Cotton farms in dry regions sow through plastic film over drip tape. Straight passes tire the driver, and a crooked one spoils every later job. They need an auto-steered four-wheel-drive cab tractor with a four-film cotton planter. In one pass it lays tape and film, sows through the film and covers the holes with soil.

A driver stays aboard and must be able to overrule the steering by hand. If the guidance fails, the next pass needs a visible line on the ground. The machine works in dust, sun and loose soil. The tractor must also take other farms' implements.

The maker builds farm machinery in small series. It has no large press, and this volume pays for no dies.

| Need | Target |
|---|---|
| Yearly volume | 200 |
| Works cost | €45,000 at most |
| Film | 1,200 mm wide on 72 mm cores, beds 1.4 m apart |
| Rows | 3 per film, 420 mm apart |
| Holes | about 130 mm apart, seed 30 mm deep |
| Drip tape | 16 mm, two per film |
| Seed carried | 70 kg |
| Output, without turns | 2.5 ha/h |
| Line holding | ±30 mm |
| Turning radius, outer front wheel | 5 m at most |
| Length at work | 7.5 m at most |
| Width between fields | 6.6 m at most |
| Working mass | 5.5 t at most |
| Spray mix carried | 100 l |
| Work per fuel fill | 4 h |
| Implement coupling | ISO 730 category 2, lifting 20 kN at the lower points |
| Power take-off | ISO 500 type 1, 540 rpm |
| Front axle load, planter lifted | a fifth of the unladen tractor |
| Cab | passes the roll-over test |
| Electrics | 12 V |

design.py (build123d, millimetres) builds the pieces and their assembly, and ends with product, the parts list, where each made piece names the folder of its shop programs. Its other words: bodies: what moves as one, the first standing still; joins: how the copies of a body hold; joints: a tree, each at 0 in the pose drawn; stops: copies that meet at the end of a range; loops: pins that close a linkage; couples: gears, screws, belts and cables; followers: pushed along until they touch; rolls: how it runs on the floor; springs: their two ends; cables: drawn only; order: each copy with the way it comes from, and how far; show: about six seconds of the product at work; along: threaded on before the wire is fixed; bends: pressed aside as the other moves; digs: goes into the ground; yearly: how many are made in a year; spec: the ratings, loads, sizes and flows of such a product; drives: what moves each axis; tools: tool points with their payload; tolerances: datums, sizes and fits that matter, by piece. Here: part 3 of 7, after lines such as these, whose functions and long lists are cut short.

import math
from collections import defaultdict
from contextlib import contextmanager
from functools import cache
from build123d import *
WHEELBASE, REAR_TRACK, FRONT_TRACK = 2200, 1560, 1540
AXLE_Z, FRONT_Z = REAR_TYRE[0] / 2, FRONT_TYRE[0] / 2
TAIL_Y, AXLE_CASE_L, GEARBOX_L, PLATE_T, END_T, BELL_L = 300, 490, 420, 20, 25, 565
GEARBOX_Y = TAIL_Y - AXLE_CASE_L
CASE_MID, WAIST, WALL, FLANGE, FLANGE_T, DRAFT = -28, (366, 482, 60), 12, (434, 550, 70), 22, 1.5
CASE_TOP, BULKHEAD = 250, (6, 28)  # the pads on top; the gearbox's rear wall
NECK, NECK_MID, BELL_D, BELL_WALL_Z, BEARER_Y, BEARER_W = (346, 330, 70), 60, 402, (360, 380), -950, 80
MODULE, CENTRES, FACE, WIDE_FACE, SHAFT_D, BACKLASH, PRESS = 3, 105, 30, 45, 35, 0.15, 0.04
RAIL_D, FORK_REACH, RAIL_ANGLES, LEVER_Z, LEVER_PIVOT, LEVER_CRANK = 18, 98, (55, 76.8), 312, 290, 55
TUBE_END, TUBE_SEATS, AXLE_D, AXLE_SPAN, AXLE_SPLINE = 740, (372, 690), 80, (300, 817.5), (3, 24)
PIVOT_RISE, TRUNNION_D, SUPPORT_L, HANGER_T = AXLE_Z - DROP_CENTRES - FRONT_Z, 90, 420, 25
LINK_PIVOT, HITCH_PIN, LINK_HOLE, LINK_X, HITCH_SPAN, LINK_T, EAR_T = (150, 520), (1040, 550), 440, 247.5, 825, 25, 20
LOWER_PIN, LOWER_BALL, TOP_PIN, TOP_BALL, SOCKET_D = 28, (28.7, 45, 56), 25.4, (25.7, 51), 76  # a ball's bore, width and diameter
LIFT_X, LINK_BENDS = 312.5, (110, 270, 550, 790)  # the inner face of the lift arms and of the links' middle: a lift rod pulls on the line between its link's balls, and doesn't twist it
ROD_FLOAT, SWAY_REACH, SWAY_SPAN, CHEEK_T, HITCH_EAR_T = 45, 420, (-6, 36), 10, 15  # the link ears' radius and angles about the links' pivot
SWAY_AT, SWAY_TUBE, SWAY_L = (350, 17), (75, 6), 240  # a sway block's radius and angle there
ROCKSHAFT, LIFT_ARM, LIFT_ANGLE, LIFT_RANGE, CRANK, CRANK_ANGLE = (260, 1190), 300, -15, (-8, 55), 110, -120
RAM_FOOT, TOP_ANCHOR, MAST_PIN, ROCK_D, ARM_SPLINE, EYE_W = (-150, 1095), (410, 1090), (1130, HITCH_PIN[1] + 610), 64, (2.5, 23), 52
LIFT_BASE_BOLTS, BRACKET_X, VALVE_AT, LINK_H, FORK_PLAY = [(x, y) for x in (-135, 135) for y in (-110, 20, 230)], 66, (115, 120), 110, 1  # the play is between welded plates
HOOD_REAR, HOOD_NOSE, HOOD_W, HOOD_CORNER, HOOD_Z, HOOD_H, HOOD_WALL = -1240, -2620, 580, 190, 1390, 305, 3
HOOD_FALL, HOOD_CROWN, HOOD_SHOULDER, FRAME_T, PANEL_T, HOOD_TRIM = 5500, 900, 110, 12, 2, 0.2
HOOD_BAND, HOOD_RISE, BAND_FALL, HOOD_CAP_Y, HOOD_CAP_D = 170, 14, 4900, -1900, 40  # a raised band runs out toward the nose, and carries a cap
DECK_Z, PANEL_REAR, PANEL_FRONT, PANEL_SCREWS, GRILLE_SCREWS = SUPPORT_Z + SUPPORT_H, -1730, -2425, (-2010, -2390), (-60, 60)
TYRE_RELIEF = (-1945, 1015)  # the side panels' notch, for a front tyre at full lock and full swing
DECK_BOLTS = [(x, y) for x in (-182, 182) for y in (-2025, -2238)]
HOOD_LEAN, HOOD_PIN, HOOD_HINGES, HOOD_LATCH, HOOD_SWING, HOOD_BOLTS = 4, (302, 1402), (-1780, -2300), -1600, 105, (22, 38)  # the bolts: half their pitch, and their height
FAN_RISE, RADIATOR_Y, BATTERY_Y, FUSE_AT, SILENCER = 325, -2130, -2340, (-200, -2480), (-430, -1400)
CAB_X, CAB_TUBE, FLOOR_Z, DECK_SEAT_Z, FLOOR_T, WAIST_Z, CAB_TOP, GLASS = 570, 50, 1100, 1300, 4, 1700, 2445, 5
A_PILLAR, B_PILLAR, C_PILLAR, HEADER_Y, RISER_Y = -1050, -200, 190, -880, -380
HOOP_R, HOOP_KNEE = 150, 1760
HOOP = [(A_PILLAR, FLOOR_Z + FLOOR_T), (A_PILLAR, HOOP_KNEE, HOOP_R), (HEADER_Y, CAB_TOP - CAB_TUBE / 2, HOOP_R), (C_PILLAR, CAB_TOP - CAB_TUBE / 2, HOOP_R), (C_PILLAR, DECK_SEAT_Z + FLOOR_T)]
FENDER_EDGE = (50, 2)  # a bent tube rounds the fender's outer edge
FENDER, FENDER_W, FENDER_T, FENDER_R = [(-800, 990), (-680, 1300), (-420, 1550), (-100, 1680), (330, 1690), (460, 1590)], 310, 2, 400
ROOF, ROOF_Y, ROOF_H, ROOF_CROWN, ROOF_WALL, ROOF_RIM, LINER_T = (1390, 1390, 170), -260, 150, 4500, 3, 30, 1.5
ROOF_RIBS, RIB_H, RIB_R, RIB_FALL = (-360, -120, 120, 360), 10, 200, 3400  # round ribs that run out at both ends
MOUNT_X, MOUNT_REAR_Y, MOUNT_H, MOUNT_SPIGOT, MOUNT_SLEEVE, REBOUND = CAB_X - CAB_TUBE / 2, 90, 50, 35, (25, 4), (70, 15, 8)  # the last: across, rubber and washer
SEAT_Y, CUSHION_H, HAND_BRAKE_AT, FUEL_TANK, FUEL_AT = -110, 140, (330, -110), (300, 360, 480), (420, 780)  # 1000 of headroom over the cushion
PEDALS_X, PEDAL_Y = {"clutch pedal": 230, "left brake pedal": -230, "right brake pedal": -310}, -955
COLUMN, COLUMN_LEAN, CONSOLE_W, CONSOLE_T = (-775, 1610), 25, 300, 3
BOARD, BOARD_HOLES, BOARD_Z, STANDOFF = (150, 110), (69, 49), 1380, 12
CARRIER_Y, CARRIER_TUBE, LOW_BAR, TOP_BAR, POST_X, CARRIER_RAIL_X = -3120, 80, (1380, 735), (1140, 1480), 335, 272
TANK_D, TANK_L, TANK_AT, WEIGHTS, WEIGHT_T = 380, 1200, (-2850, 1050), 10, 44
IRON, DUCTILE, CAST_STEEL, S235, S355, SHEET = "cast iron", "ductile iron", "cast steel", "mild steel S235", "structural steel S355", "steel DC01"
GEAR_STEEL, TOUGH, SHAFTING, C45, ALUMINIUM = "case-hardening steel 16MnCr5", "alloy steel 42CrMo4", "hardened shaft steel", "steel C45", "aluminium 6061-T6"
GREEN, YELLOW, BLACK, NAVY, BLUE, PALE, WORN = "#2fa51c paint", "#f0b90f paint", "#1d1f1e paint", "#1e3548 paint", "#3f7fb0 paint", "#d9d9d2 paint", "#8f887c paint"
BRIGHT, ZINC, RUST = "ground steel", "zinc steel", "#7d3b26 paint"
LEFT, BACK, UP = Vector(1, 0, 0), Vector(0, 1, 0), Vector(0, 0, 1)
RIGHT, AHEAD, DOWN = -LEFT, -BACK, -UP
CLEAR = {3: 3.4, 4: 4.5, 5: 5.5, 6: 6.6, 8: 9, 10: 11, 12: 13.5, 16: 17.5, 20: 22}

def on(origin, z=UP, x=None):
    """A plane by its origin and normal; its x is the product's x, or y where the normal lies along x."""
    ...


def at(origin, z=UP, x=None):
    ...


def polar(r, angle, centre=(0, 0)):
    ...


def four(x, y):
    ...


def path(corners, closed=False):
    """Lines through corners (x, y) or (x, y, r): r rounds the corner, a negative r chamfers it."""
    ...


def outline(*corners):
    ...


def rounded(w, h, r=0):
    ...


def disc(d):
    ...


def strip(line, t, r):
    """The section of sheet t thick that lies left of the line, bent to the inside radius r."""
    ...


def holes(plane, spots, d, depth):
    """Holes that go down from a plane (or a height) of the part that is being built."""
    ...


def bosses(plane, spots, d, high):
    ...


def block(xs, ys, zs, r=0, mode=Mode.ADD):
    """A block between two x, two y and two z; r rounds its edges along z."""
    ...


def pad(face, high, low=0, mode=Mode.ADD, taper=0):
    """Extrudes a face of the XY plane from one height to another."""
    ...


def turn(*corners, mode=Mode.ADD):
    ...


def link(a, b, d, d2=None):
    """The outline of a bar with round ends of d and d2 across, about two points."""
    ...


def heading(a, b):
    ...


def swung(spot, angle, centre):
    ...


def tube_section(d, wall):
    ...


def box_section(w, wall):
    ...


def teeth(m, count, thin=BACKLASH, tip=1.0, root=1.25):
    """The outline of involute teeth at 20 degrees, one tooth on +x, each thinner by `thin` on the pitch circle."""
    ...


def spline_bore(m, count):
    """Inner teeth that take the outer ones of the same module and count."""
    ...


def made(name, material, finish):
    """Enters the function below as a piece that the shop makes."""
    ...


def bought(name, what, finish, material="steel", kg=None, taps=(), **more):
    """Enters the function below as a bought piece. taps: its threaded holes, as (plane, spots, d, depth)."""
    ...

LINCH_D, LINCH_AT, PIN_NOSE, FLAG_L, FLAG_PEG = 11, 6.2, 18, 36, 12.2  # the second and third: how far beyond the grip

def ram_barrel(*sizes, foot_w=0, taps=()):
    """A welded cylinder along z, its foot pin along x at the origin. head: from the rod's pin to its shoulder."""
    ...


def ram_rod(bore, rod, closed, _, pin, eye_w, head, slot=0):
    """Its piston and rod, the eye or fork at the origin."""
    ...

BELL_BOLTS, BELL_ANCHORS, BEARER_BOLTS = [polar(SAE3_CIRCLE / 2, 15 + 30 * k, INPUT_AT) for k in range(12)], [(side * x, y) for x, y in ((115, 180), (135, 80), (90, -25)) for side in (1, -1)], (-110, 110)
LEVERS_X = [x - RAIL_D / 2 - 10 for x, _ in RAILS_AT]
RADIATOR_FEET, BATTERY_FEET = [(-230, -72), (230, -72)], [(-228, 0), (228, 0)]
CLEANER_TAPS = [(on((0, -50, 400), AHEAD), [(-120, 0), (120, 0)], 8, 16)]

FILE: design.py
@bought("Radiator", "radiator 500 x 560 with fan shroud and oil cooler", "#303234 paint", "aluminium", 24, CLEANER_TAPS)
def make_radiator():
    with BuildPart() as radiator:
        block((-250, 250), (-50, 50), (0, 60), 12)
        block((-240, 240), (-40, 40), (60, 520))
        block((-225, 225), (-50, 50), (520, 580), 12)
        block((-150, 150), (-50, -40), (380, 420))
        bosses(580, [(0, 0)], 60, 22)
        extrude(on((0, 40, AXLE_Z + CENTRES + FAN_RISE - DECK_Z - FRAME_T), BACK) * tube_section(470, 4), 85)
        block((-250, 250), (-92, -40), (0, 6))
        holes(6, RADIATOR_FEET, CLEAR[10], 6)
        holes(*CLEANER_TAPS[0])
    return radiator.part


@bought("Air cleaner", "dry air cleaner 190 x 380 with bracket", "black plastic", "PP", 4)
def make_air_cleaner():  # z ahead from its bracket
    with BuildPart() as cleaner:
        block((-140, 140), (-20, 20), (0, 6))
        block((-60, 60), (-20, 20), (6, 70))
        bosses(on((-190, 0, 150), LEFT), [(0, 0)], 190, 380)
        holes(6, [(-120, 0), (120, 0)], CLEAR[8], 6)
    return cleaner.part


@bought("Battery", "lead-acid battery 12 V 120 Ah with hold-down feet", "#22252a plastic", "PP", 32)
def make_battery():
    with BuildPart() as battery:
        block((-205, 205), (-87, 87), (0, 215), 10)
        block((-245, 245), (-25, 25), (0, 8))
        bosses(215, [(-160, 50), (160, 50)], 18, 18)
        holes(8, BATTERY_FEET, CLEAR[10], 8)
    return battery.part


# ---------------------------------------------------------------- hood, drawn in the product's x and y

def hood_plan(rear, less=0):
    half, corner = HOOD_W / 2 - less, HOOD_CORNER - less
    return outline((-half, rear), (-half, HOOD_NOSE + less, corner), (half, HOOD_NOSE + less, corner), (half, rear))


BAND_AXIS = Axis((0, HOOD_REAR - 120, HOOD_H + HOOD_RISE - BAND_FALL), LEFT)
HOOD_CAP = at(BAND_AXIS.position, UP) * Rot(math.degrees(math.asin((BAND_AXIS.position.Y - HOOD_CAP_Y) / BAND_FALL)), 0, 0) * Pos(0, 0, BAND_FALL)


def hood_band(wall):
    """Arched like the crown, between two flanks."""
    half = math.degrees(HOOD_BAND / 2 / HOOD_CROWN)
    arc = [polar(HOOD_CROWN - wall, 90 + a, (0, HOOD_H + HOOD_RISE - HOOD_CROWN)) for a in (-half, 0, half)]
    right, left = polar(70, -25, arc[0]), polar(70, 205, arc[2])
    band = Face(Wire([Edge.make_three_point_arc(*arc), Edge.make_line(arc[2], left), Edge.make_line(left, right), Edge.make_line(right, arc[0])]))
    return band.fillet_2d(40 - wall, band.vertices().group_by(Axis.Y)[-1])


@cache
def hood_body(wall=0, past=0):
    """Drafted sides under a crown that is arched across and falls toward the nose, blended by a wide shoulder."""
    lean, axis = math.tan(math.radians(HOOD_LEAN)), Axis((0, HOOD_REAR - 120, HOOD_H - HOOD_FALL), LEFT)
    side = wall / math.cos(math.radians(HOOD_LEAN))
    arc = [polar(HOOD_CROWN - wall, a, (0, HOOD_H - HOOD_CROWN)) for a in (60, 90, 120)]
    arch = Face(Wire([Edge.make_three_point_arc(*arc), Edge.make_line(arc[2], (arc[2][0], -300)), Edge.make_line((arc[2][0], -300), (arc[0][0], -300)), Edge.make_line((arc[0][0], -300), arc[0])]))
    with BuildPart() as body:
        pad(hood_plan(HOOD_REAR + 200, side - 20 * lean), HOOD_H + 20, -20, taper=HOOD_LEAN)
        revolve((on((0, HOOD_REAR - 120, 0), AHEAD) * arch).rotate(axis, -6), axis, 26, mode=Mode.INTERSECT)
        crown = max(body.faces(), key=lambda f: f.center().Z)
        fillet([e for e in crown.edges() if e.center().Y < HOOD_REAR], HOOD_SHOULDER - wall)
        revolve((on((0, HOOD_REAR - 120, 0), AHEAD) * hood_band(wall)).rotate(BAND_AXIS, -3), BAND_AXIS, 16)
        block((-HOOD_W, HOOD_W), (HOOD_NOSE - 50, HOOD_REAR + past), (HOOD_TRIM - past, HOOD_H + HOOD_RISE + 10), mode=Mode.INTERSECT)
    return body.part


HOOD_FITTINGS = [*((1, y) for y in HOOD_HINGES), (-1, HOOD_LATCH)]  # side and place
FITTING_SPOTS = [(-HOOD_BOLTS[0], 0), (HOOD_BOLTS[0], 0)]


def hood_side(s, y):
    """On the hood's outside, between the two bolts of a fitting."""
    out = Vector(s * math.cos(math.radians(HOOD_LEAN)), 0, math.sin(math.radians(HOOD_LEAN)))
    return on((s * (HOOD_W / 2 - HOOD_BOLTS[1] * out.Z / abs(out.X)), y, HOOD_BOLTS[1]), out, s * BACK)


@made("Hood", "ASA", "#35b41c plastic")
def make_hood():
    with BuildPart() as hood:
        add(hood_body())
        add(hood_body(HOOD_WALL, 15), mode=Mode.SUBTRACT)
        for fitting in HOOD_FITTINGS:
            holes(hood_side(*fitting).offset(1), FITTING_SPOTS, 9, HOOD_WALL + 2)
        holes(Plane(HOOD_CAP).offset(1), [(0, 0)], HOOD_CAP_D, HOOD_WALL + 2)
    return hood.part


@bought("Hood cap", f"push-in cap 90 for a {HOOD_CAP_D} mm hole", "#e8b81c plastic", "rubber EPDM")
def make_hood_cap():
    d, t = HOOD_CAP_D, HOOD_WALL + 0.3
    with BuildPart() as cap:
        turn((0, 18), (84, 18, 10), (90, 0), (d, 0), (d, -t), (d + 1.2, -t), (d - 1, -t - 3), (d - 5, -t - 3), (d - 5, 0), (0, 0))
    return cap.part


HOOD_HINGE, HOOD_CATCH, LEAF_T = "bolt-on hinge 76 with a stop at 105 degrees", "push-button slam latch with striker", 3
PIN_OUT, PIN_UP = HOOD_PIN[0] - HOOD_W / 2, HOOD_PIN[1] - HOOD_Z  # the fittings are drawn about the hood's lower edge, x outward


def hood_leaf():
    """The plate that lies on the hood's leaning side."""
    side = Pos(-HOOD_W / 2) * hood_side(1, 0).location
    extrude(side * Pos(0, -5) * rounded(76, 36, 5), LEAF_T)
    holes(Plane(side).offset(LEAF_T), FITTING_SPOTS, CLEAR[6], LEAF_T)


def frame_leaf(near):
    """The plate that lies on the frame's edge."""
    block((near, near + LEAF_T), (-38, 38), (-FRAME_T - 6, 4))
    holes(on((near + LEAF_T, 0, -FRAME_T / 2), LEFT), FITTING_SPOTS, CLEAR[6], LEAF_T)


@bought("Hood hinge", HOOD_HINGE, BLACK)
def make_hood_hinge():  # the open leaf lies on the horns of its two knuckles
    face = hood_side(1, 0).from_local_coords((0, -14, LEAF_T + 3)) - LEFT * HOOD_W / 2
    horn = swung((face.X, -face.Z), HOOD_SWING, (PIN_OUT, -PIN_UP))
    with BuildPart() as hinge_half:
        frame_leaf(PANEL_T)
        for y in (-38, 14.2):
            for end, d in (((PANEL_T + 2, -2), 4), (horn, 5.9)):
                extrude(on((0, y, 0), BACK, LEFT) * link(end, (PIN_OUT, -PIN_UP), d, 12), 23.8, dir=BACK)
        bosses(on((PIN_OUT, -20, PIN_UP), BACK), [(0, 0)], 6, 40)
    return hinge_half.part


@bought("Hood leaf", HOOD_HINGE, BLACK)
def make_hood_leaf():
    with BuildPart() as leaf:
        hood_leaf()
        extrude(on((0, -14, 0), BACK, LEFT) * link((0.5, -PIN_UP - 10), (PIN_OUT, -PIN_UP), 3, 12), 28, dir=BACK)
        holes(on((PIN_OUT, 14, PIN_UP), BACK), [(0, 0)], 6.1, 28)
    return leaf.part


@bought("Hood catch", HOOD_CATCH, BLACK)
def make_hood_catch():
    with BuildPart() as catch:
        frame_leaf(0)
        block((0, 22), (-11, 11), (-FRAME_T - 6, 4), 3)
        bosses(on((22, 0, -8), LEFT), [(0, 0)], 12, 4)
        holes(4, [(12, 0)], 8.8, 14)
    return catch.part


@bought("Hood striker", HOOD_CATCH, BLACK)
def make_hood_striker():
    with BuildPart() as striker:
        hood_leaf()
        block((0.5, 20), (-10, 10), (4.2, 22), 3)
        bosses(-6, [(12, 0)], 8, 12)
    return striker.part


def edge_holes():
    """Tapped holes for the side panels and the grille, in the edge of a frame plate."""
    for way in (LEFT, RIGHT):
        holes(on(way * HOOD_W / 2 + UP * FRAME_T / 2, way), [(y, 0) for y in PANEL_SCREWS], 6, 18)
    holes(on((0, HOOD_NOSE, FRAME_T / 2), AHEAD), [(x, 0) for x in GRILLE_SCREWS], 6, 18)


@made("Hood frame", S235, GREEN)
def make_hood_frame():
    with BuildPart() as frame:
        pad(hood_plan(HOOD_REAR) - hood_plan(HOOD_REAR + 1, 26), FRAME_T)
        edge_holes()
        for s, y in HOOD_FITTINGS + [(-1, y) for y in HOOD_HINGES]:  # the side panels are alike
            holes(on((s * HOOD_W / 2, y, FRAME_T / 2), s * LEFT), FITTING_SPOTS, 6, 18)
    return frame.part


@made("Deck plate", S235, BLACK)
def make_deck_plate():
    with BuildPart() as deck:
        pad(hood_plan(-1975), FRAME_T)
        block((-140, 140), (-2580, -2450), (0, FRAME_T), 40, Mode.SUBTRACT)
        holes(FRAME_T, DECK_BOLTS, CLEAR[12], FRAME_T)
        holes(FRAME_T, [(x, y + RADIATOR_Y) for x, y in RADIATOR_FEET] + [(x, y + BATTERY_Y) for x, y in BATTERY_FEET] + [(FUSE_AT[0], FUSE_AT[1] - 5)], 10, FRAME_T)
        edge_holes()
    return deck.part


PANEL_ROWS = (DECK_Z + FRAME_T / 2, HOOD_Z - FRAME_T / 2)


@made("Side panel", SHEET, GREEN)
def make_side_panel():  # drawn as (y, z)
    with BuildPart() as panel:
        pad(outline((PANEL_FRONT, DECK_Z - 8), (TYRE_RELIEF[0], DECK_Z - 8, 20), (*TYRE_RELIEF, 25), (PANEL_REAR - 40, DECK_Z + 60, 30), (PANEL_REAR, HOOD_Z + 6), (PANEL_FRONT, HOOD_Z + 6)), PANEL_T)
        for k in range(7):  # cooling slots
            block((-2385 + 40 * k, -2363 + 40 * k), (DECK_Z + 60, HOOD_Z - 70), (0, PANEL_T), 11, Mode.SUBTRACT)
        holes(PANEL_T, [(y, z) for y in PANEL_SCREWS for z in PANEL_ROWS], CLEAR[6], PANEL_T)
        holes(PANEL_T, [(y + dy, PANEL_ROWS[1]) for y in HOOD_HINGES for dy, _ in FITTING_SPOTS], CLEAR[6], PANEL_T)
    return panel.part


LAMP_Z = HOOD_Z - 115


@made("Grille", SHEET, "#16301a paint")
def make_grille():
    half = HOOD_W / 2
    with BuildPart() as grille:
        pad(strip([(half, PANEL_FRONT - 1), (half, HOOD_NOSE), (-half, HOOD_NOSE), (-half, PANEL_FRONT - 1)], PANEL_T, HOOD_CORNER), HOOD_Z + 6, DECK_Z - 8)
        front = on((0, HOOD_NOSE - PANEL_T, 0), AHEAD)
        for k in range(8):
            extrude(front * Pos(0, DECK_Z + 50 + 36 * k) * rounded(170, 20, 10), -PANEL_T, mode=Mode.SUBTRACT)
        holes(front, [(x, z) for x in GRILLE_SCREWS for z in PANEL_ROWS], CLEAR[6], PANEL_T)
        holes(front, [(x, LAMP_Z) for x in GRILLE_SCREWS], CLEAR[8], PANEL_T)
        holes(front, [(0, LAMP_Z)], 14, PANEL_T)
    return grille.part


HEADLAMP_TAPS = [(on((0, HOOD_NOSE - PANEL_T, LAMP_Z), BACK), [(x, 0) for x in GRILLE_SCREWS], 8, 16)]

@bought("Headlamp", "twin headlamp 12 V 2 x 55 W", "#cfe6e4 plastic", "PC", 1.5, HEADLAMP_TAPS)
def make_headlamp():
    with BuildPart() as lamp:
        pad(hood_plan(PANEL_FRONT + 50, -26) - hood_plan(PANEL_FRONT + 60, -PANEL_T), LAMP_Z + 80, LAMP_Z - 80)
        extrude(on((0, HOOD_NOSE - 40, LAMP_Z), BACK) * rounded(400, 150, 30), 120, mode=Mode.INTERSECT)
        holes(*HEADLAMP_TAPS[0])
    return lamp.part


# ---------------------------------------------------------------- front carrier

def cut_tube(section, length, start=0, end=0):
    """Stock along z, its ends mitred about y by these angles."""
    with BuildPart() as tube:
        pad(section, length + 200, -200)
        split(bisect_by=Plane((0, 0, 0), z_dir=(-math.sin(math.radians(start)), 0, math.cos(math.radians(start)))), keep=Keep.TOP)
        split(bisect_by=Plane((0, 0, length), z_dir=(-math.sin(math.radians(end)), 0, math.cos(math.radians(end)))), keep=Keep.BOTTOM)
    return tube.part


HANGER_FACE = -WHEELBASE - SUPPORT_L / 2 - HANGER_T
CARRIER_SECTION = (CARRIER_TUBE, 4)
STRAP_FOOT = TANK_D / 2 + 24


@made("Carrier rail", S235, BLACK)
def make_carrier_rail():
    with BuildPart() as rail:
        pad(box_section(*CARRIER_SECTION), HANGER_FACE - CARRIER_Y - CARRIER_TUBE / 2)
        holes(on((0, CARRIER_TUBE / 2, HANGER_FACE - TANK_AT[0]), BACK), [(0, -STRAP_FOOT), (0, STRAP_FOOT)], CLEAR[12], CARRIER_TUBE)
    return rail.part


@made("Low bar", S235, "#33241f paint")
def make_low_bar():
    return cut_tube(box_section(*CARRIER_SECTION), LOW_BAR[0])


@made("Top bar", S235, BLACK)
def make_top_bar():
    return cut_tube(box_section(*CARRIER_SECTION), TOP_BAR[0])


@made("Carrier post", S235, BLACK)
def make_carrier_post():
    return cut_tube(box_section(*CARRIER_SECTION), TOP_BAR[1] - LOW_BAR[1] - CARRIER_TUBE)


TANK_RISE = TANK_AT[1] - LOW_BAR[1] - CARRIER_TUBE / 2


@made("Tank saddle", S235, BLACK)
def make_tank_saddle():  # about the tank's axis
    with BuildPart() as saddle:
        pad(outline((-150, -TANK_RISE), (150, -TANK_RISE), (170, -100), (-170, -100)) - disc(TANK_D), 10)
    return saddle.part


@made("Tank strap", SHEET, BLACK)
def make_tank_strap():
    r = TANK_D / 2
    with BuildPart() as strap:
        pad(outline((-r - 38, -TANK_RISE), (-r, -TANK_RISE, 6), (-r, r, r), (r, r, r), (r, -TANK_RISE, 6), (r + 38, -TANK_RISE), (r + 38, 3 - TANK_RISE), (r + 3, 3 - TANK_RISE, 3), (r + 3, r + 3, r + 3), (-r - 3, r + 3, r + 3), (-r - 3, 3 - TANK_RISE, 3), (-r - 38, 3 - TANK_RISE)), 20, -20)
        holes(on((0, 3 - TANK_RISE, 0), BACK), [(-STRAP_FOOT, 0), (STRAP_FOOT, 0)], CLEAR[12], 3)
    return strap.part


TANK_WALL, FILLER_D = 5, 90


@cache
def spray_tank_body(wall=0):
    h, d = TANK_L / 2 - wall, TANK_D - 2 * wall
    with BuildPart() as body:
        belly = CARRIER_RAIL_X - 20.2 - 0.41 * wall  # it keeps the tank between its straps
        turn((0, -h), (d, -h, 140 - wall), (d, -belly), (d + 12, 6 - belly), (d + 12, belly - 6), (d, belly), (d, h, 140 - wall), (0, h))
        bosses(on((0, 0, 0), BACK), [(0, 0)], FILLER_D + 40 - 2 * wall, TANK_D / 2 + 20 - wall)
        fillet(body.edges(Select.NEW), 4 + wall)
        fillet(body.faces().sort_by(Axis.Y)[-1].edges(), 8 - wall)
    return body.part


@made("Spray tank", "HDPE", "#1f7f8f plastic")
def make_spray_tank():  # it is only carried: its pump and boom are left out
    with BuildPart() as tank:
        add(spray_tank_body())
        add(spray_tank_body(TANK_WALL), mode=Mode.SUBTRACT)
        holes(on((0, TANK_D / 2 + 20, 0), BACK), [(0, 0)], FILLER_D, TANK_WALL)
    return tank.part


@bought("Filler cap", "vented snap-in tank cap 90", "black plastic", "HDPE")
def make_filler_cap():
    with BuildPart() as cap:
        turn((FILLER_D - 6, -14), (FILLER_D - 3, -14), (FILLER_D + 1.2, -TANK_WALL - 1), (FILLER_D + 1.2, -TANK_WALL), (FILLER_D, -TANK_WALL), (FILLER_D, 0), (FILLER_D + 24, 0), (FILLER_D + 24, 14, -3), (0, 14), (0, 10), (FILLER_D - 6, 10))
    return cap.part


WEIGHT_ROD, WEIGHT_ROD_L, WEIGHT_REACH, WEIGHT_DROP = (-110, -110), 510, 355, 245  # the ten keep a fifth of the tractor's mass on the front axle when the planter is lifted


@cache
def weight_body():  # about the low bar, x to the rear
    h = CARRIER_TUBE / 2
    side = outline((-WEIGHT_REACH, -WEIGHT_DROP, 50), (-h, -WEIGHT_DROP, 20), (-h, h, 4), (h + 2, h, 4), (h + 2, -10, 8), (h + 36, -10, 8), (h + 36, 125, 40), (-WEIGHT_REACH, 125, 60)) - Pos(-185, 70) * rounded(130, 40, 19)
    with BuildPart() as weight:
        pad(side, WEIGHT_T / 2, taper=4)
        pad(side, -WEIGHT_T / 2, taper=4)
    return weight.part


@made("Front weight", IRON, "#5d5246 paint")
def make_front_weight():
    with BuildPart() as weight:
        add(weight_body())
        holes(WEIGHT_T / 2, [WEIGHT_ROD], CLEAR[16], WEIGHT_T)
    return weight.part


@made("Weight ear", S235, BLACK)
def make_weight_ear():
    h = CARRIER_TUBE / 2
    with BuildPart() as ear:
        pad(outline((-h, 30), (-140, -90, 20), (-140, -140, 25), (-80, -140, 20), (-h, -30)), 10)
        holes(10, [WEIGHT_ROD], CLEAR[16], 10)
    return ear.part


@bought("Weight rod", f"ROD M16x{WEIGHT_ROD_L}", ZINC)
def make_weight_rod():
    with BuildPart() as rod:
        pad(disc(16), -WEIGHT_ROD_L)
    return rod.part


# ---------------------------------------------------------------- hitch, drawn as (y, z) with z across

ARM_TIP, CRANK_PIN, LINK_ANGLE = polar(LIFT_ARM, LIFT_ANGLE, ROCKSHAFT), polar(CRANK, CRANK_ANGLE, ROCKSHAFT), heading(LINK_PIVOT, HITCH_PIN)
ROD_FOOT, BASE_Z = polar(LINK_HOLE, LINK_ANGLE, LINK_PIVOT), AXLE_Z + CASE_TOP + PLATE_T
LIFT_CLOSED, LIFT_OPEN = (math.dist(RAM_FOOT, polar(CRANK, CRANK_ANGLE + end, ROCKSHAFT)) for end in LIFT_RANGE)
PIN_PLAY, BUSH_FLANGE, BRACKET_HOLES = 0.3, 12, [(60, 1130), (140, 1060), (275, 1110)]  # the holes hold a bracket on the mill


def plate(corners, t, pins=(), bolts=()):
    """A flat piece with holes (spot, d) for pins and for bolts."""
    with BuildPart() as flat:
        pad(corners if isinstance(corners, Face) else outline(*corners), t)
        for spot, d in pins:
            holes(t, [spot], d + PIN_PLAY, t)
        for spot, d in bolts:
            holes(t, [spot], CLEAR[d], t)
    return flat.part


BALL_X, FORK_NOSE = (HITCH_SPAN + LOWER_BALL[1]) / 2, LINK_PIVOT[0] - 90
EAR_X, LINK_CHEEK_X = FLANGE[0] / 2, LINK_X + (LINK_T + LOWER_BALL[1]) / 2 + 0.5


@made("Link ear", S355, BLACK)
def make_link_ear():  # it reaches back to carry a sway block
    (y, z), (low, high), reach = LINK_PIVOT, SWAY_SPAN, SWAY_REACH
    rim = [(*polar(reach, angle, LINK_PIVOT), r) for angle, r in ((low - 3, 10), ((low + high) / 2, 200), (high + 4, 10))]
    return plate([(FORK_NOSE, z - LINK_H / 2), *rim, (TAIL_Y - 10, rim[2][1], 20), (y, z + LINK_H / 2 + 10, 60), (FORK_NOSE, z + LINK_H / 2)], EAR_T, [(LINK_PIVOT, LOWER_PIN)])


@made("Link cheek", S355, BLACK)
def make_link_cheek():  # bent from the ear round a link's ball, which it holds in double shear; z = 0 at the pin
    outer = LINK_CHEEK_X + CHEEK_T
    with BuildPart() as cheek:
        pad(strip([(EAR_X + EAR_T, FORK_NOSE + 5), (outer, FORK_NOSE + 5), (outer, LINK_PIVOT[0] + 40)], CHEEK_T, CHEEK_T), 45, -45)
        holes(on((outer, LINK_PIVOT[0], 0), LEFT), [(0, 0)], LOWER_PIN + PIN_PLAY, CHEEK_T)
        holes(on((outer, LINK_PIVOT[0], 0), LEFT), [(-FLAG_L, 0)], FLAG_PEG + PIN_PLAY, CHEEK_T)
    return cheek.part


@made("Sway block", S355, BLACK)
def make_sway_block():  # a link leans on it at every height of the lift
    return drilled_tube(SWAY_TUBE, SWAY_L, [])


BALL_END = "weld-in ball end, category 2, bore 28.7, 45 wide"


@bought("Link ball", BALL_END, BRIGHT)
def make_link_ball():
    bore, wide, d = LOWER_BALL
    with BuildPart() as ball:
        Sphere(d / 2)
        pad(disc(d + 2) - disc(bore), wide / 2, -wide / 2, Mode.INTERSECT)
    return ball.part


@bought("Link socket", BALL_END, BLACK)
def make_link_socket():
    with BuildPart() as socket:
        pad(disc(SOCKET_D), LINK_T / 2, -LINK_T / 2)
        Sphere(LOWER_BALL[2] / 2 + 0.1, mode=Mode.SUBTRACT)
    return socket.part


@made("Anchor ear", S355, BLACK)
def make_anchor_ear():
    (y, z), face = TOP_ANCHOR, TAIL_Y + PLATE_T
    return plate([(face, 900), (face + 40, 900, 20), (y + 40, z - 30, 40), (y + 40, z + 40, 36), (y - 40, z + 40, 36), (y - 44, z - 60, 30), (face, 995)], EAR_T, [(TOP_ANCHOR, TOP_PIN), ((y, z - FLAG_L), FLAG_PEG)])


@made("Lift base", S355, BLACK)
def make_lift_base():
    half = [(165, 270, 10), (165, -140, 20), (100, -210, 20)]
    return plate(half + [(-x, *rest) for x, *rest in half[::-1]], PLATE_T, bolts=[(spot, 16) for spot in LIFT_BASE_BOLTS])


@made("Lift bracket", S355, BLACK)
def make_lift_bracket():  # it holds both the cylinder's foot and the rockshaft, so that their 180 kN stay in one plate
    (y, z), (foot_y, foot_z), top = ROCKSHAFT, RAM_FOOT, DECK_SEAT_Z - MOUNT_H - CAB_TUBE
    with BuildPart() as bracket:
        pad(outline((foot_y - 50, BASE_Z), (265, BASE_Z), (y + 66, z - 50, 60), (y + 66, z + 66, 60), (y - 50, z + 66, 50), (y - 90, top, 20), (40, top, 10), (-60, foot_z + 50, 40), (foot_y - 50, foot_z + 50, 45)), EAR_T)
        for spots, d in (([ROCKSHAFT], 80), ([RAM_FOOT], 35 + PIN_PLAY), ([CRANK_PIN], 52), (BRACKET_HOLES, 5.5)):  # the crank's pin goes in through the third
            holes(EAR_T, spots, d, EAR_T)
    return bracket.part


@made("Rockshaft bush", "phosphor bronze", "bronze")
def make_rockshaft_bush():
    with BuildPart() as bush:
        turn((ROCK_D + 0.15, -EAR_T, -1), (80 + 2 * PRESS, -EAR_T, -1), (80 + 2 * PRESS, 0), (94, 0), (94, BUSH_FLANGE, -1), (ROCK_D + 0.15, BUSH_FLANGE, -1))
    return bush.part


@made("Rockshaft spacer", S235, BLACK)
def make_rockshaft_spacer():
    with BuildPart() as spacer:
        pad(tube_section(76.1, 5.6), LIFT_X - BRACKET_X - EAR_T - BUSH_FLANGE - 0.5)
    return spacer.part


ROCK_TEETH = [(-LINK_T / 2 - 4, LINK_T / 2 + 4), (LIFT_X + 5, LIFT_X + LINK_T - 1.5)]  # the ends stand back, so that the washers clamp the arms at any plate thickness


@made("Rockshaft", TOUGH, BRIGHT)
def make_rockshaft():
    (a, b), (c, d) = ROCK_TEETH
    with BuildPart() as shaft:
        turn((0, -d), (51, -d), (51, -LIFT_X), (ROCK_D, -LIFT_X), (ROCK_D, LIFT_X), (51, LIFT_X), (51, d), (0, d))
        pad(teeth(*AXLE_SPLINE), b, a)
        for low, high in ((c, d), (-d, -c)):
            pad(teeth(*ARM_SPLINE), high, low)
        for top in (d, 36 - d):
            holes(top, [(0, 0)], 16, 36)
    return shaft.part


def splined_lever(length, hub, end, spline, pin):
    with BuildPart() as lever:
        pad(link((0, 0), (length, 0), hub, end) - spline_bore(*spline), LINK_T)
        holes(LINK_T, [(length, 0)], pin + PIN_PLAY, LINK_T)
    return lever.part


@made("Lift crank", TOUGH, BLACK)
def make_lift_crank():
    return splined_lever(CRANK, 124, 70, AXLE_SPLINE, 35)


@made("Lift arm", TOUGH, BLACK)
def make_lift_arm():
    return splined_lever(LIFT_ARM, 112, 60, ARM_SPLINE, 25)


@made("Lift rod", S355, BLACK)
def make_lift_rod():  # its slot lets either side of the planter rise by 6 degrees, so that the beam lies level on its rollers
    length = math.dist(ARM_TIP, ROD_FOOT)
    return plate((link((0, 0), (length, 0), 56) - link((length - ROD_FLOAT, 0), (length, 0), 25 + PIN_PLAY)).face(), 16, [((0, 0), 25)])


@made("Lower link", S355, BLACK)
def make_lower_link():
    length, middle, crank = math.dist(LINK_PIVOT, HITCH_PIN), LIFT_X - LINK_X, BALL_X - LINK_T / 2 - LINK_X
    with BuildPart() as bar:
        extrude(Plane.XZ * strip([(-LINK_H, 0), *zip(LINK_BENDS, (0, middle, middle, crank)), (length + LINK_H, crank)], LINK_T, 40), LINK_H, both=True)
        pad(link((0, 0), (length, 0), LINK_H), crank + LINK_T, mode=Mode.INTERSECT)
        holes(crank + LINK_T, [(0, 0), (length, 0)], SOCKET_D, crank + LINK_T)
        holes(middle + LINK_T, [(LINK_HOLE, 0)], 25 + PIN_PLAY, LINK_T)
    return bar.part


@bought("Top link", "category 2 top link with turnbuckle and ball ends", BLACK)
def make_top_link():
    length, (bore, wide) = math.dist(TOP_ANCHOR, MAST_PIN), TOP_BALL
    with BuildPart() as rod:
        bosses(-wide / 2, [(0, 0), (length, 0)], 56, wide)
        for start, d in ((0, 30), (110, 54), (130, 46)):
            bosses(on((start, 0, 0), LEFT), [(0, 0)], d, 20 if d == 54 else length - 2 * start)
        holes(wide / 2, [(0, 0), (length, 0)], bore, wide)
    return rod.part


LIFT_RAM, LIFT_SIZES = f"hydraulic cylinder 110/63 x {LIFT_OPEN - LIFT_CLOSED:.0f}, single-acting, with cross tube, 190 bar", (110, 63, LIFT_CLOSED, LIFT_OPEN - LIFT_CLOSED, 35, EYE_W, 96)


@bought("Lift barrel", LIFT_RAM, BLACK)
def make_lift_barrel():
    return ram_barrel(*LIFT_SIZES, foot_w=2 * BRACKET_X - FORK_PLAY)


@bought("Lift piston", LIFT_RAM, "chrome")
def make_lift_piston():
    return ram_rod(*LIFT_SIZES, LINK_T + 0.4)


@bought("Valve block", "three-section solenoid valve block 12 V, 50 l/min, open centre, float positions, relief 190 bar, 1/2 inch couplers", BLACK, IRON)
def make_valve_block():
    with BuildPart() as valve:
        block((-45, 45), (-80, 80), (0, 12), 8)
        block((-45, 45), (-52, 52), (12, 70), 4)
        bosses(70, [(x, y) for x in (-22, 22) for y in (-34, 0, 34)], 26, 24)
        holes(12, [(0, -65), (0, 65)], CLEAR[10], 12)
    return valve.part


# ---------------------------------------------------------------- cab; profiles are (y, z) with z across

# Pillars, sills and cross tubes are the roll-over frame: at 4.9 kN m a section, it takes 50 kN from the side, and 5.8 kJ in 120 mm.
CAB_SECTION, CAB_INSIDE, CAB_FRONT, CAB_REAR = (CAB_TUBE, 5), CAB_X - CAB_TUBE, A_PILLAR - CAB_TUBE / 2, C_PILLAR + CAB_TUBE / 2
MOUNTS = [(x, y, z) for y, z in ((BEARER_Y, FLOOR_Z), (MOUNT_REAR_Y, DECK_SEAT_Z)) for x in (-MOUNT_X, MOUNT_X)]
SEAT_BOLTS, PEDAL_BOLTS, CONSOLE_BOLTS = four(140, 130), [(0, -45), (0, 45)], (-90, 90)
CONSOLE_FOOT, SIDEWAYS = -770, Plane.YZ
COLUMN_PLANE = on((0, *COLUMN), (0, math.sin(math.radians(COLUMN_LEAN)), math.cos(math.radians(COLUMN_LEAN))))  # y: down toward the driver


def drilled_tube(section, length, holes_at, depth=None):
    """Square tube about its middle, with holes (z, d) from its +y face."""
    with BuildPart() as tube:
        pad(box_section(*section), length / 2, -length / 2)
        for z, d in holes_at:
            holes(on((0, section[0] / 2, z), BACK), [(0, 0)], d, depth or section[0])
    return tube.part


def bearer(bolts_x=()):
    """Solid bar, which holds 35 kN at each end."""
    top = on((0, CAB_TUBE / 2, 0), BACK)
    with BuildPart() as bar:
        pad(rounded(BEARER_W, CAB_TUBE), MOUNT_X + 40, -MOUNT_X - 40)
        holes(top, [(0, -MOUNT_X), (0, MOUNT_X)], MOUNT_SPIGOT, CAB_TUBE)
        if bolts_x:
            holes(top, [(0, z) for z in bolts_x], CLEAR[16], CAB_TUBE)
    return bar.part


@made("Front bearer", S355, BLACK)
def make_front_bearer():
    return bearer(BEARER_BOLTS)


@made("Rear bearer", S355, BLACK)
def make_rear_bearer():
    return bearer()


@bought("Cab mount", "rubber cab mount 75 x 50 with spigot, bore 25", "black rubber", "rubber NR")
def make_cab_mount():  # a bolt goes through it and its sleeve, and a washer under the bearer keeps the cab on in an overturn
    bore = MOUNT_SLEEVE[0]
    with BuildPart() as mount:
        turn((bore, -30), (MOUNT_SPIGOT, -30, -1), (MOUNT_SPIGOT, 0), (75, 0), (75, 3), (68, MOUNT_H / 2), (75, MOUNT_H - 3), (75, MOUNT_H), (bore, MOUNT_H))
    return mount.part


@bought("Rebound washer", "steel rebound washer 70 x 8 for M16, with a bonded rubber face 15 thick", ZINC)
def make_rebound_washer():
    across, rubber, steel = REBOUND
    with BuildPart() as washer:
        turn((CLEAR[16], 0), (CLEAR[16], -steel), (across, -steel), (across, 0), (across - 4, 0), (across - 6, rubber), (MOUNT_SLEEVE[0], rubber), (MOUNT_SLEEVE[0], 0))
    return washer.part


SLEEVE_L = MOUNT_H + CAB_TUBE + REBOUND[1]


@made("Mount sleeve", S355, ZINC)
def make_mount_sleeve():
    with BuildPart() as sleeve:
        pad(tube_section(*MOUNT_SLEEVE), SLEEVE_L)
    return sleeve.part


@made("Step", S235, BLACK)
def make_step():
    y = BEARER_Y + BEARER_W / 2
    with BuildPart() as rung:
        pad(strip([(y, FLOOR_Z - MOUNT_H - 5), (y, 640), (y + 150, 640), (y + 150, 690)], 8, 12), 130)
    return rung.part


@made("Cab floor", S355, BLACK)
def make_cab_floor():
    with BuildPart() as floor:
        extrude(SIDEWAYS * strip([(CAB_FRONT, FLOOR_Z), (RISER_Y, FLOOR_Z), (RISER_Y, DECK_SEAT_Z), (CAB_REAR, DECK_SEAT_Z)], FLOOR_T, 6), CAB_X, both=True)
        for x, y, z in MOUNTS:
            holes(z + FLOOR_T, [(x, y)], CLEAR[16], FLOOR_T)
        holes(DECK_SEAT_Z + FLOOR_T, [(x, y + SEAT_Y) for x, y in SEAT_BOLTS], CLEAR[12], FLOOR_T)
        holes(FLOOR_Z + FLOOR_T, [(x, PEDAL_Y + y) for x in PEDALS_X.values() for _, y in PEDAL_BOLTS] + [(x, CONSOLE_FOOT + 24) for x in CONSOLE_BOLTS], CLEAR[8], FLOOR_T)
        holes(FLOOR_Z + FLOOR_T, [HOSE_HOLE], WAYS["hoses"], FLOOR_T)
        holes(FLOOR_Z + FLOOR_T, [(x, PIPE_Y) for x in PEDALS_X.values()], 14, FLOOR_T)
        holes(DECK_SEAT_Z + FLOOR_T, [(HAND_BRAKE_AT[0], HAND_BRAKE_AT[1] + y) for _, y in PEDAL_BOLTS], CLEAR[8], FLOOR_T)
        holes(DECK_SEAT_Z + FLOOR_T, [(HAND_BRAKE_AT[0], PARKING_Y)], 24, FLOOR_T)
        block((LEVERS_X[1] - 8, LEVERS_X[0] + 16), (GEARBOX_Y - LEVER_Z - 65, GEARBOX_Y - LEVER_Z + 65), (FLOOR_Z, FLOOR_Z + FLOOR_T), 10, Mode.SUBTRACT)
    return floor.part


@made("Cab hoop", S355, BLACK)
def make_cab_hoop():
    with BuildPart() as hoop:
        sweep(on((*HOOP[0], 0), BACK) * box_section(*CAB_SECTION), path(HOOP))
    return hoop.part


@made("B pillar", S355, BLACK)
def make_b_pillar():
    return cut_tube(box_section(*CAB_SECTION), CAB_TOP - 2 * CAB_TUBE - DECK_SEAT_Z - FLOOR_T)


@made("Cab cross tube", S355, BLACK)
def make_cab_cross_tube():
    return drilled_tube(CAB_SECTION, 2 * CAB_INSIDE, [])


@made("Floor cross tube", S355, BLACK)
def make_floor_cross_tube():  # under the feet of a pair of pillars
    return drilled_tube(CAB_SECTION, 2 * CAB_X, [])


SILLS = {"Floor sill": (A_PILLAR + CAB_TUBE / 2, RISER_Y - FLOOR_T - 6), "Deck sill": (RISER_Y - FLOOR_T, C_PILLAR - CAB_TUBE / 2)}


def sill(name, mount_y):
    front, rear = SILLS[name]
    return drilled_tube(CAB_SECTION, rear - front, [((front + rear) / 2 - mount_y, CLEAR[16])])


@made("Floor sill", S355, BLACK)
def make_floor_sill():
    return sill("Floor sill", BEARER_Y)


@made("Deck sill", S355, BLACK)
def make_deck_sill():
    return sill("Deck sill", MOUNT_REAR_Y)


@made("Riser post", S355, BLACK)
def make_riser_post():  # it joins the two sills
    return cut_tube(box_section(*CAB_SECTION), DECK_SEAT_Z - FLOOR_Z)


@made("Dash tube", S355, BLACK)
def make_dash_tube():
    return drilled_tube((CAB_TUBE, 5), 2 * CAB_INSIDE, [(x, 6) for x in CONSOLE_BOLTS], 5)


def fender_line(inset=0):
    """The fender's underside, or a line that far below it, with its corners rounded."""
    ways = [(Vector(*b) - Vector(*a)).normalized() for a, b in zip(FENDER, FENDER[1:])]
    spots = [Vector(*p) - UP.cross(u + v) * (inset / (1 + u.dot(v))) for p, u, v in zip(FENDER, [ways[0], *ways], [*ways, ways[-1]])]
    return [(p.X, p.Y, (FENDER_R - inset) * (0 < k < len(FENDER) - 1)) for k, p in enumerate(spots)]


@made("Fender", SHEET, GREEN)
def make_fender():
    with BuildPart() as fender:
        pad(strip(FENDER, FENDER_T, FENDER_R), FENDER_W - FENDER_T - FENDER_EDGE[0] / 2)
    return fender.part


@made("Fender edge", S235, GREEN)
def make_fender_edge():
    line = fender_line(FENDER_EDGE[0] / 2)
    with BuildPart() as edge:
        sweep(on((*line[0][:2], 0), Vector(*line[1][:2]) - Vector(*line[0][:2]), UP) * tube_section(*FENDER_EDGE), path(line))
    return edge.part


@made("Fender skirt", SHEET, GREEN)
def make_fender_skirt():
    return plate(fender_line(FENDER_EDGE[0] / 2) + fender_line(60)[::-1], FENDER_T)


@made("Cab side", SHEET, GREEN)
def make_cab_side():
    return plate(fender_line() + [(CAB_REAR, DECK_SEAT_Z, 20), (RISER_Y + 10, DECK_SEAT_Z, 20), (RISER_Y + 10, FLOOR_Z - 10, 20), (-700, FENDER[0][1], 20)], FENDER_T)


TAIL_LAMPS, WORK_LAMPS, RECEIVER_BOLTS = [(x, 1600) for x in (-450, 450)], [(x, -940) for x in (-430, 430)], [(-85, ROOF_Y), (85, ROOF_Y)]
LOOM_HOLE, HOSE_HOLE, ROOF_HOLE, CONSOLE_HOLE, PIPE_Y, PARKING_Y, LEAD_X = (-60, 1220), (0, -860), (-470, -660), (-1000, 1600), -865, -14, 40  # ways for cables
WAYS, LAMP_LEADS = {"loom": 70, "hoses": 110, "roof": 30, "console": 40, "motor": 32}, [(x + math.copysign(LEAD_X, x), y + 12) for x, y in WORK_LAMPS]


@made("Cab back", SHEET, GREEN)
def make_cab_back():  # (x, z)
    return plate(Pos(0, (DECK_SEAT_Z + WAIST_Z) / 2) * rounded(2 * CAB_X, WAIST_Z - DECK_SEAT_Z, 4), FENDER_T, [((x + LEAD_X, z), 12) for x, z in TAIL_LAMPS], [(spot, 8) for spot in TAIL_LAMPS])


@made("Firewall", S235, BLACK)
def make_firewall():  # (x, z)
    with BuildPart() as wall:
        block((-300, 300), (FLOOR_Z, WAIST_Z), (0, 3), 4)
        holes(3, [(x, z + BOARD_Z) for x, z in four(*BOARD_HOLES)], CLEAR[4], 3)
        holes(3, [LOOM_HOLE], WAYS["loom"], 3)
    return wall.part


@made("Cowl", SHEET, BLACK)
def make_cowl():  # (x, z)
    half, top = HOOD_W / 2 - 12, HOOD_Z + HOOD_H - 14
    with BuildPart() as cowl:
        pad(strip([(-half, 1280), (-half, top), (half, top), (half, 1280)], PANEL_T, 130), CAB_FRONT - 3 - HOOD_REAR - 4)
    return cowl.part


ROOF_PLAN = [size + 2 * ROOF_RIM for size in ROOF[:2]] + [ROOF[2] + ROOF_RIM]
ROOF_BOLTS = four(400, (ROOF[1] + ROOF_RIM) / 2) + four((ROOF[0] + ROOF_RIM) / 2, 300)
BLOWER_AT, BLOWER_BOLTS = (250, -560), [(-85, 0), (85, 0)]


@made("Roof liner", SHEET, "#2c6b3c paint")
def make_roof_liner():  # the blower draws through slots under the roof's rear edge
    with BuildPart() as liner:
        pad(Pos(0, ROOF_Y) * rounded(*ROOF_PLAN), LINER_T)
        holes(LINER_T, WORK_LAMPS + RECEIVER_BOLTS + [(BLOWER_AT[0] + x, BLOWER_AT[1]) for x, _ in BLOWER_BOLTS], CLEAR[8], LINER_T)
        holes(LINER_T, [(x, y + ROOF_Y) for x, y in ROOF_BOLTS], CLEAR[6], LINER_T)
        holes(LINER_T, [ROOF_HOLE, *LAMP_LEADS], WAYS["roof"], LINER_T)
        holes(LINER_T, [BLOWER_AT], 100, LINER_T)
        for x in range(-150, 151, 30):
            pad(link((x, CAB_REAR + 70), (x, CAB_REAR + 160), 12), LINER_T, mode=Mode.SUBTRACT)
    return liner.part


@bought("Blower", "cab blower 12 V 60 W with dust filter and louvre", "black plastic", "PP", 1.2)
def make_blower():
    with BuildPart() as blower:
        pad(link(*BLOWER_BOLTS, 28) + disc(140), 4)
        turn((100, 0), (140, 0), (140, 75, 10), (80, 75), (80, 20), (100, 20))
        holes(4, BLOWER_BOLTS, CLEAR[8], 4)
        for x in (-30, 0, 30):
            pad(link((x, -22), (x, 22), 18), 4, mode=Mode.SUBTRACT)
    return blower.part


@cache
def roof_body(wall=0, past=0):
    """Drafted sides under a shallow dome, blended by a wide shoulder."""
    less = wall / math.cos(math.radians(12)) - 20 * math.tan(math.radians(12))
    with BuildPart() as body:
        pad(rounded(ROOF[0] - 2 * less, ROOF[1] - 2 * less, ROOF[2] - less), ROOF_H + 20, -20, taper=12)
        add(Pos(0, 0, ROOF_H - ROOF_CROWN) * Rot(0, 90, 0) * Solid.make_sphere(ROOF_CROWN - wall), mode=Mode.INTERSECT)
        fillet(max(body.faces(), key=lambda f: f.center().Z).edges(), 60 - wall)
        for x in ROOF_RIBS:
            top = ROOF_H + RIB_H - x * x / (2 * ROOF_CROWN)
            axis = Axis((0, 0, top - RIB_FALL), LEFT)
            revolve((on((x, 0, top - RIB_R), BACK, DOWN) * disc(2 * (RIB_R - wall))).rotate(axis, -10), axis, 20)
        block((-1000, 1000), (-1000, 1000), (-past, ROOF_H + RIB_H + 10), mode=Mode.INTERSECT)
    return body.part


@made("Roof", "ASA", "#7fdcae plastic")
def make_roof():  # it comes off for the receiver. Its bolts lie in wide holes, so that it can grow in the sun
    with BuildPart() as roof:
        pad(rounded(*ROOF_PLAN), ROOF_WALL)
        add(roof_body())
        fillet(roof.edges(Select.NEW), ROOF_WALL)
        add(roof_body(ROOF_WALL, 15), mode=Mode.SUBTRACT)
        holes(ROOF_WALL, ROOF_BOLTS, 11, ROOF_WALL)
    return roof.part


SCREEN_ANGLE = heading(HOOP[1], HOOP[2])
SCREEN_FOOT = polar(CAB_TUBE / 2, SCREEN_ANGLE + 90, polar(-30, SCREEN_ANGLE, HOOP[1]))
SCREEN_H, PANE_TOP = 720, CAB_TOP - 6


@bought("Windscreen", "toughened glass 5 mm, cut to size", "clear", "glass")
def make_windscreen():
    return plate(Pos(0, SCREEN_H / 2) * rounded(2 * CAB_X - 12, SCREEN_H, 20), GLASS)


@bought("Rear window", "toughened glass 5 mm, rear window", "clear", "glass")
def make_rear_window():
    return plate(Pos(0, (WAIST_Z + 2 + PANE_TOP) / 2) * rounded(2 * CAB_X - 12, PANE_TOP - WAIST_Z - 2, 20), GLASS)


@bought("Foot window", "toughened glass 5 mm, foot window", "clear", "glass")
def make_foot_window():
    return plate(Pos(0, (FLOOR_Z + WAIST_Z) / 2) * rounded(260, WAIST_Z - FLOOR_Z, 12), GLASS)


@bought("Side window", "toughened glass 5 mm, side window", "clear", "glass")
def make_side_window():
    return plate([(B_PILLAR + 3, 1655), (-100, 1692, FENDER_R), (CAB_REAR - 6, 1700), (CAB_REAR - 6, PANE_TOP, 120), (B_PILLAR + 3, PANE_TOP)], GLASS)


HINGES_Z, HINGE_AT, HANDLE_AT, DOOR_SWING = (1220, 1660), (CAB_X + 16, CAB_FRONT + 14), (B_PILLAR - 90, 1760), 80
DOOR_SEAL, LEAF_BOLTS, HANDLE_BOLTS, HANDLE_SPINDLE, PAD_T = (14, 4), (62, 96), (-67, 50), -10, 5  # the holes in the glass are 12 across
DOOR_X = CAB_X + DOOR_SEAL[1]
DOOR_EDGE = [(CAB_FRONT + 32, FLOOR_Z + 10, 20), (-770, FLOOR_Z + 10, 20), (-692, 1308, FENDER_R), (-428, 1562, FENDER_R), (B_PILLAR - 3, 1652, 20), (B_PILLAR - 3, PANE_TOP, 20), (HEADER_Y + 10, PANE_TOP, 120), (CAB_FRONT + 32, HOOP_KNEE, 100)]


@bought("Door", "toughened glass 5 mm, door, drilled", "clear", "glass")
def make_door():
    spots = [(HINGE_AT[1] + y, z) for y in LEAF_BOLTS for z in HINGES_Z] + [(HANDLE_AT[0] + y, HANDLE_AT[1]) for y in (*HANDLE_BOLTS, HANDLE_SPINDLE)]
    return plate((outline(*DOOR_EDGE) - [Pos(*spot) * disc(12) for spot in spots]).face(), GLASS)


@bought("Door seal", "self-adhesive foam seal 14 x 6", "black rubber", "foam")
def make_door_seal():  # drawn as the shut door squeezes it
    edge = outline(*DOOR_EDGE)
    return plate((edge - Face(edge.outer_wire().offset_2d(-DOOR_SEAL[0]))).face(), DOOR_SEAL[1])


DOOR_HINGE, DOOR_LATCH = "glass door hinge 80 with a stop at 80 degrees", "glass door slam latch with handle and striker"


@bought("Hinge post", DOOR_HINGE, BLACK)
def make_hinge_post():  # about its pin; -x toward the pillar
    with BuildPart() as post:
        turn((0, -40), (20, -40), (20, -20.2), (10, -20.2), (10, 20.2), (20, 20.2), (20, 40), (0, 40))
        for zs in ((-40, -20.2), (20.2, 40)):
            block((-16, 0), (-7, 7), zs)
    return post.part


LEAF_FACE = DOOR_X + GLASS - HINGE_AT[0]
LEAF_TAPS = [(on((LEAF_FACE, 0, 0), RIGHT), [(y, 0) for y in LEAF_BOLTS], 8, 12)]


@bought("Hinge leaf", DOOR_HINGE, BLACK, taps=LEAF_TAPS)
def make_hinge_leaf():
    with BuildPart() as leaf:
        pad(disc(20), 20, -20)
        block((LEAF_FACE, LEAF_FACE + 12), (0, 112), (-20, 20), 2)
        holes(20, [(0, 0)], 10.1, 40)
        holes(*LEAF_TAPS[0])
    return leaf.part


@bought("Glass clamp", "glass clamp plate 62 x 30 with two bushes for M8", "black plastic", "PA6-GF30")
def make_glass_clamp():  # z inward from the glass
    spots = [(y, 0) for y in LEAF_BOLTS]
    with BuildPart() as clamp:
        pad(link(*spots, 28), PAD_T)
        bosses(0.5 - GLASS, spots, 11.8, GLASS)
        holes(PAD_T, spots, CLEAR[8], PAD_T + GLASS)
    return clamp.part


HANDLE_TAPS = [(on((0, 0, 0), DOWN), [(x, 0) for x in HANDLE_BOLTS], 8, 16)]


@bought("Door handle", DOOR_LATCH, BLACK, "aluminium", taps=HANDLE_TAPS)
def make_door_handle():  # z outward from the glass
    with BuildPart() as handle:
        extrude(on((0, 14, 0), AHEAD) * outline((-80, 0), (98, 0), (98, 22, 6), (60, 40, 20), (-80, 40, 16)) - on((0, 14, 0), AHEAD) * Pos(-8, 18) * rounded(94, 20, 6), 28, dir=AHEAD)
        holes(8, [(HANDLE_SPINDLE, 0)], 8.2, 8)
        holes(*HANDLE_TAPS[0])
    return handle.part


@bought("Inner handle", "inside release and pull for a glass door latch, with spindle", BLACK, "aluminium")
def make_inner_handle():  # z inward from the glass
    spots = [(x, 0) for x in HANDLE_BOLTS]
    with BuildPart() as handle:
        pad(link(*spots, 24), PAD_T)
        bosses(-GLASS - 7, [(HANDLE_SPINDLE, 0)], 8, GLASS + 7)
        bosses(PAD_T, [(HANDLE_SPINDLE, 0)], 20, 25)
        pad(link((HANDLE_SPINDLE, 0), (HANDLE_SPINDLE - 40, 0), 20, 14), 42, 30)
        holes(PAD_T, spots, CLEAR[8], PAD_T)
    return handle.part


@bought("Door striker", DOOR_LATCH, BLACK)
def make_door_striker():
    with BuildPart() as striker:
        block((88.5, 92), (-14, 14), (-GLASS - DOOR_SEAL[1], -0.2))
    return striker.part


MIRROR_ARM, MIRROR_FOOT, MIRROR_AT = [(0, 0), (0, -60, 30), (310, -60, 30), (310, -300)], (560, -930), (790, -1130)


@made("Mirror socket", S235, BLACK)
def make_mirror_socket():
    with BuildPart() as socket:
        pad(tube_section(26, 6), 25)
    return socket.part


@made("Mirror arm", S235, BLACK)
def make_mirror_arm():
    with BuildPart() as arm:
        sweep(on((0, 0, 0), AHEAD) * disc(14), path(MIRROR_ARM))
    return arm.part


@bought("Mirror", "tractor mirror 150 x 250 with clamp for a 14 mm arm", "black plastic", "PP", 0.7)
def make_mirror():  # the arm runs along y
    with BuildPart() as glass:
        pad(rounded(150, 250, 30), 40, 12)
        block((-14, 14), (-25, 25), (-14, 14), 4)
        holes(on((0, 25, 0), BACK), [(0, 0)], 14, 50)
    return glass.part


LAMP_TAPS = [(on((0, 0, 0), DOWN), [(0, 0)], 8, 16)]


@bought("Work lamp", "work lamp 12 V 27 W", "#2a2a2a plastic", "aluminium", 0.6, LAMP_TAPS)
def make_work_lamp():
    with BuildPart() as lamp:
        pad(disc(26), 50)
        extrude(on((0, 9, 76), BACK) * rounded(96, 86, 18), 56)
        holes(*LAMP_TAPS[0])
    return lamp.part


@bought("Tail lamp", "tail and stop lamp 12 V 21 W", "#c0281e plastic", "PC", 0.3, LAMP_TAPS)
def make_tail_lamp():
    with BuildPart() as lamp:
        pad(rounded(150, 70, 12), 36, taper=6)
        holes(*LAMP_TAPS[0])
    return lamp.part


@bought("Seat", "low sprung tractor seat with lap belt and two-pole presence switch", "#d8a912 plastic", "PP", 22)
def make_seat():
    h = CUSHION_H
    with BuildPart() as seat:
        block((-160, 160), (-150, 150), (0, 6), 10)
        block((-110, 110), (-140, 140), (6, h - 80), 20)
        extrude(SIDEWAYS * outline((-235, h - 80, 20), (200, h - 80, 30), (262, h + 425, 30), (182, h + 435, 30), (125, h, 40), (-235, h + 15, 35)), 230, both=True)
        block((-275, -230), (90, 160), (h - 60, h + 20), 8)  # the belt's reel
        block((230, 250), (80, 115), (h - 50, h + 60), 5)  # and its buckle
        holes(6, SEAT_BOLTS, CLEAR[12], 6)
    return seat.part


HAND_BRAKE, HAND_BRAKE_SWING = "ratchet parking brake lever with balance bar for two cables, and switch", 35


@bought("Hand brake stand", HAND_BRAKE, BLACK)
def make_hand_brake_stand():
    return lever_stand()


@bought("Hand brake lever", HAND_BRAKE, BLACK)
def make_hand_brake_lever():
    neck, tip = (polar(reach, 165, PEDAL_PIN) for reach in (160, 280))
    with BuildPart() as lever:
        extrude(SIDEWAYS * link(PEDAL_PIN, tip, 32, 16), 8, both=True)
        bosses(on((0, *neck), (0, *polar(1, 165))), [(0, 0)], 32, 130)
        holes(on((8, *PEDAL_PIN), LEFT), [(0, 0)], 12.1, 16)
    return lever.part


PEDAL, PEDAL_PIN, PEDAL_SWING = "sprung floor pedal with master cylinder and switch", (-10, 60), 25

def lever_stand():
    with BuildPart() as stand:
        block((-30, 30), (-60, 60), (0, 6), 8)
        for xs in ((-26, -8.2), (8.2, 26)):
            block(xs, (-30, 12), (6, 80))
        bosses(on((-20, *PEDAL_PIN), LEFT), [(0, 0)], 12, 40)
        holes(6, PEDAL_BOLTS, CLEAR[8], 6)
    return stand.part


@bought("Pedal stand", PEDAL, BLACK, "aluminium")
def make_pedal_stand():
    return lever_stand()


@bought("Pedal", PEDAL, BLACK)
def make_pedal():
    tip = polar(190, 40, PEDAL_PIN)
    with BuildPart() as pedal:
        extrude(SIDEWAYS * link(PEDAL_PIN, tip, 32, 16), 8, both=True)
        extrude(on((0, *tip), (0, 1, 1)) * rounded(70, 60, 8), 10)
        holes(on((8, *PEDAL_PIN), LEFT), [(0, 0)], 12.1, 16)
    return pedal.part


FUEL_RODS, FUEL_ROD_L, FUEL_WALL, FUEL_BOSS = four(FUEL_TANK[0] / 2 - 12, FUEL_TANK[1] / 2 - 12), 530, TANK_WALL, 200


@cache
def fuel_tank_body(wall=0):  # z along the tractor, from its middle
    w, h, length = (v - 2 * wall for v in FUEL_TANK)
    with BuildPart() as body:
        pad(rounded(w, h, 80 - wall), length / 2, -length / 2)
        fillet(body.edges().filter_by(Axis.Z, reverse=True), 20 - wall)
        pad(rounded(FUEL_BOSS - 2 * wall, FUEL_BOSS - 2 * wall, 40 - wall), length / 2 + 10, -length / 2 - 10)
        if wall:
            fillet(body.edges(Select.NEW), wall)
        bosses(on((0, 0, 100), BACK), [(0, 0)], FILLER_D + 30 - 2 * wall, h / 2 + 20)
        fillet(body.edges(Select.NEW), 2 + wall)
        ends = body.faces().sort_by(Axis.Z)
        fillet([e for face in (ends[0], ends[-1], body.faces().sort_by(Axis.Y)[-1]) for e in face.edges()], 8 - wall)
    return body.part


@made("Fuel tank", "HDPE", "black plastic")
def make_fuel_tank():
    with BuildPart() as tank:
        add(fuel_tank_body())
        add(fuel_tank_body(FUEL_WALL), mode=Mode.SUBTRACT)
        holes(on((0, FUEL_TANK[1] / 2 + 20, 100), BACK), [(0, 0)], FILLER_D, FUEL_WALL)
        holes(on((0, FUEL_TANK[1] / 2, 0), BACK), [(-40, 60)], 10, FUEL_WALL)  # the fuel hose reaches down through it
    return tank.part


TANK_ARM, TANK_ARMS, TANK_PLATE_T = (40, 3), [(x, FLOOR_Z - MOUNT_H - 30 - FUEL_AT[1]) for x in (-82, 82)], 6
FUEL_Y = BEARER_Y - BEARER_W / 2 - TANK_PLATE_T - FUEL_TANK[2] / 2


@made("Tank plate", S355, BLACK)
def make_tank_plate():  # both hang on the two arms
    w, h, top = FUEL_TANK[0] / 2 + 8, FUEL_TANK[1] / 2 + 8, TANK_ARMS[0][1] + 36
    windows = [rounded(FUEL_BOSS + 0.4, FUEL_BOSS + 0.4, 40), *(Pos(*spot) * rounded(TANK_ARM[0] + 0.2, TANK_ARM[0] + 0.2, 2 * TANK_ARM[1]) for spot in TANK_ARMS)]
    return plate((outline((-w, -h, 20), (w, -h, 20), (w, h, 20), (w - 36, top, 10), (36 - w, top, 10), (-w, h, 20)) - windows).face(), TANK_PLATE_T, bolts=[(spot, 12) for spot in FUEL_RODS])


@made("Tank arm", S355, BLACK)
def make_tank_arm():
    return cut_tube(box_section(*TANK_ARM), FUEL_TANK[2] + 2 * TANK_PLATE_T + 8)


@bought("Tank rod", f"ROD M12x{FUEL_ROD_L}", ZINC)
def make_tank_rod():
    with BuildPart() as rod:
        pad(disc(12), -FUEL_ROD_L)
    return rod.part
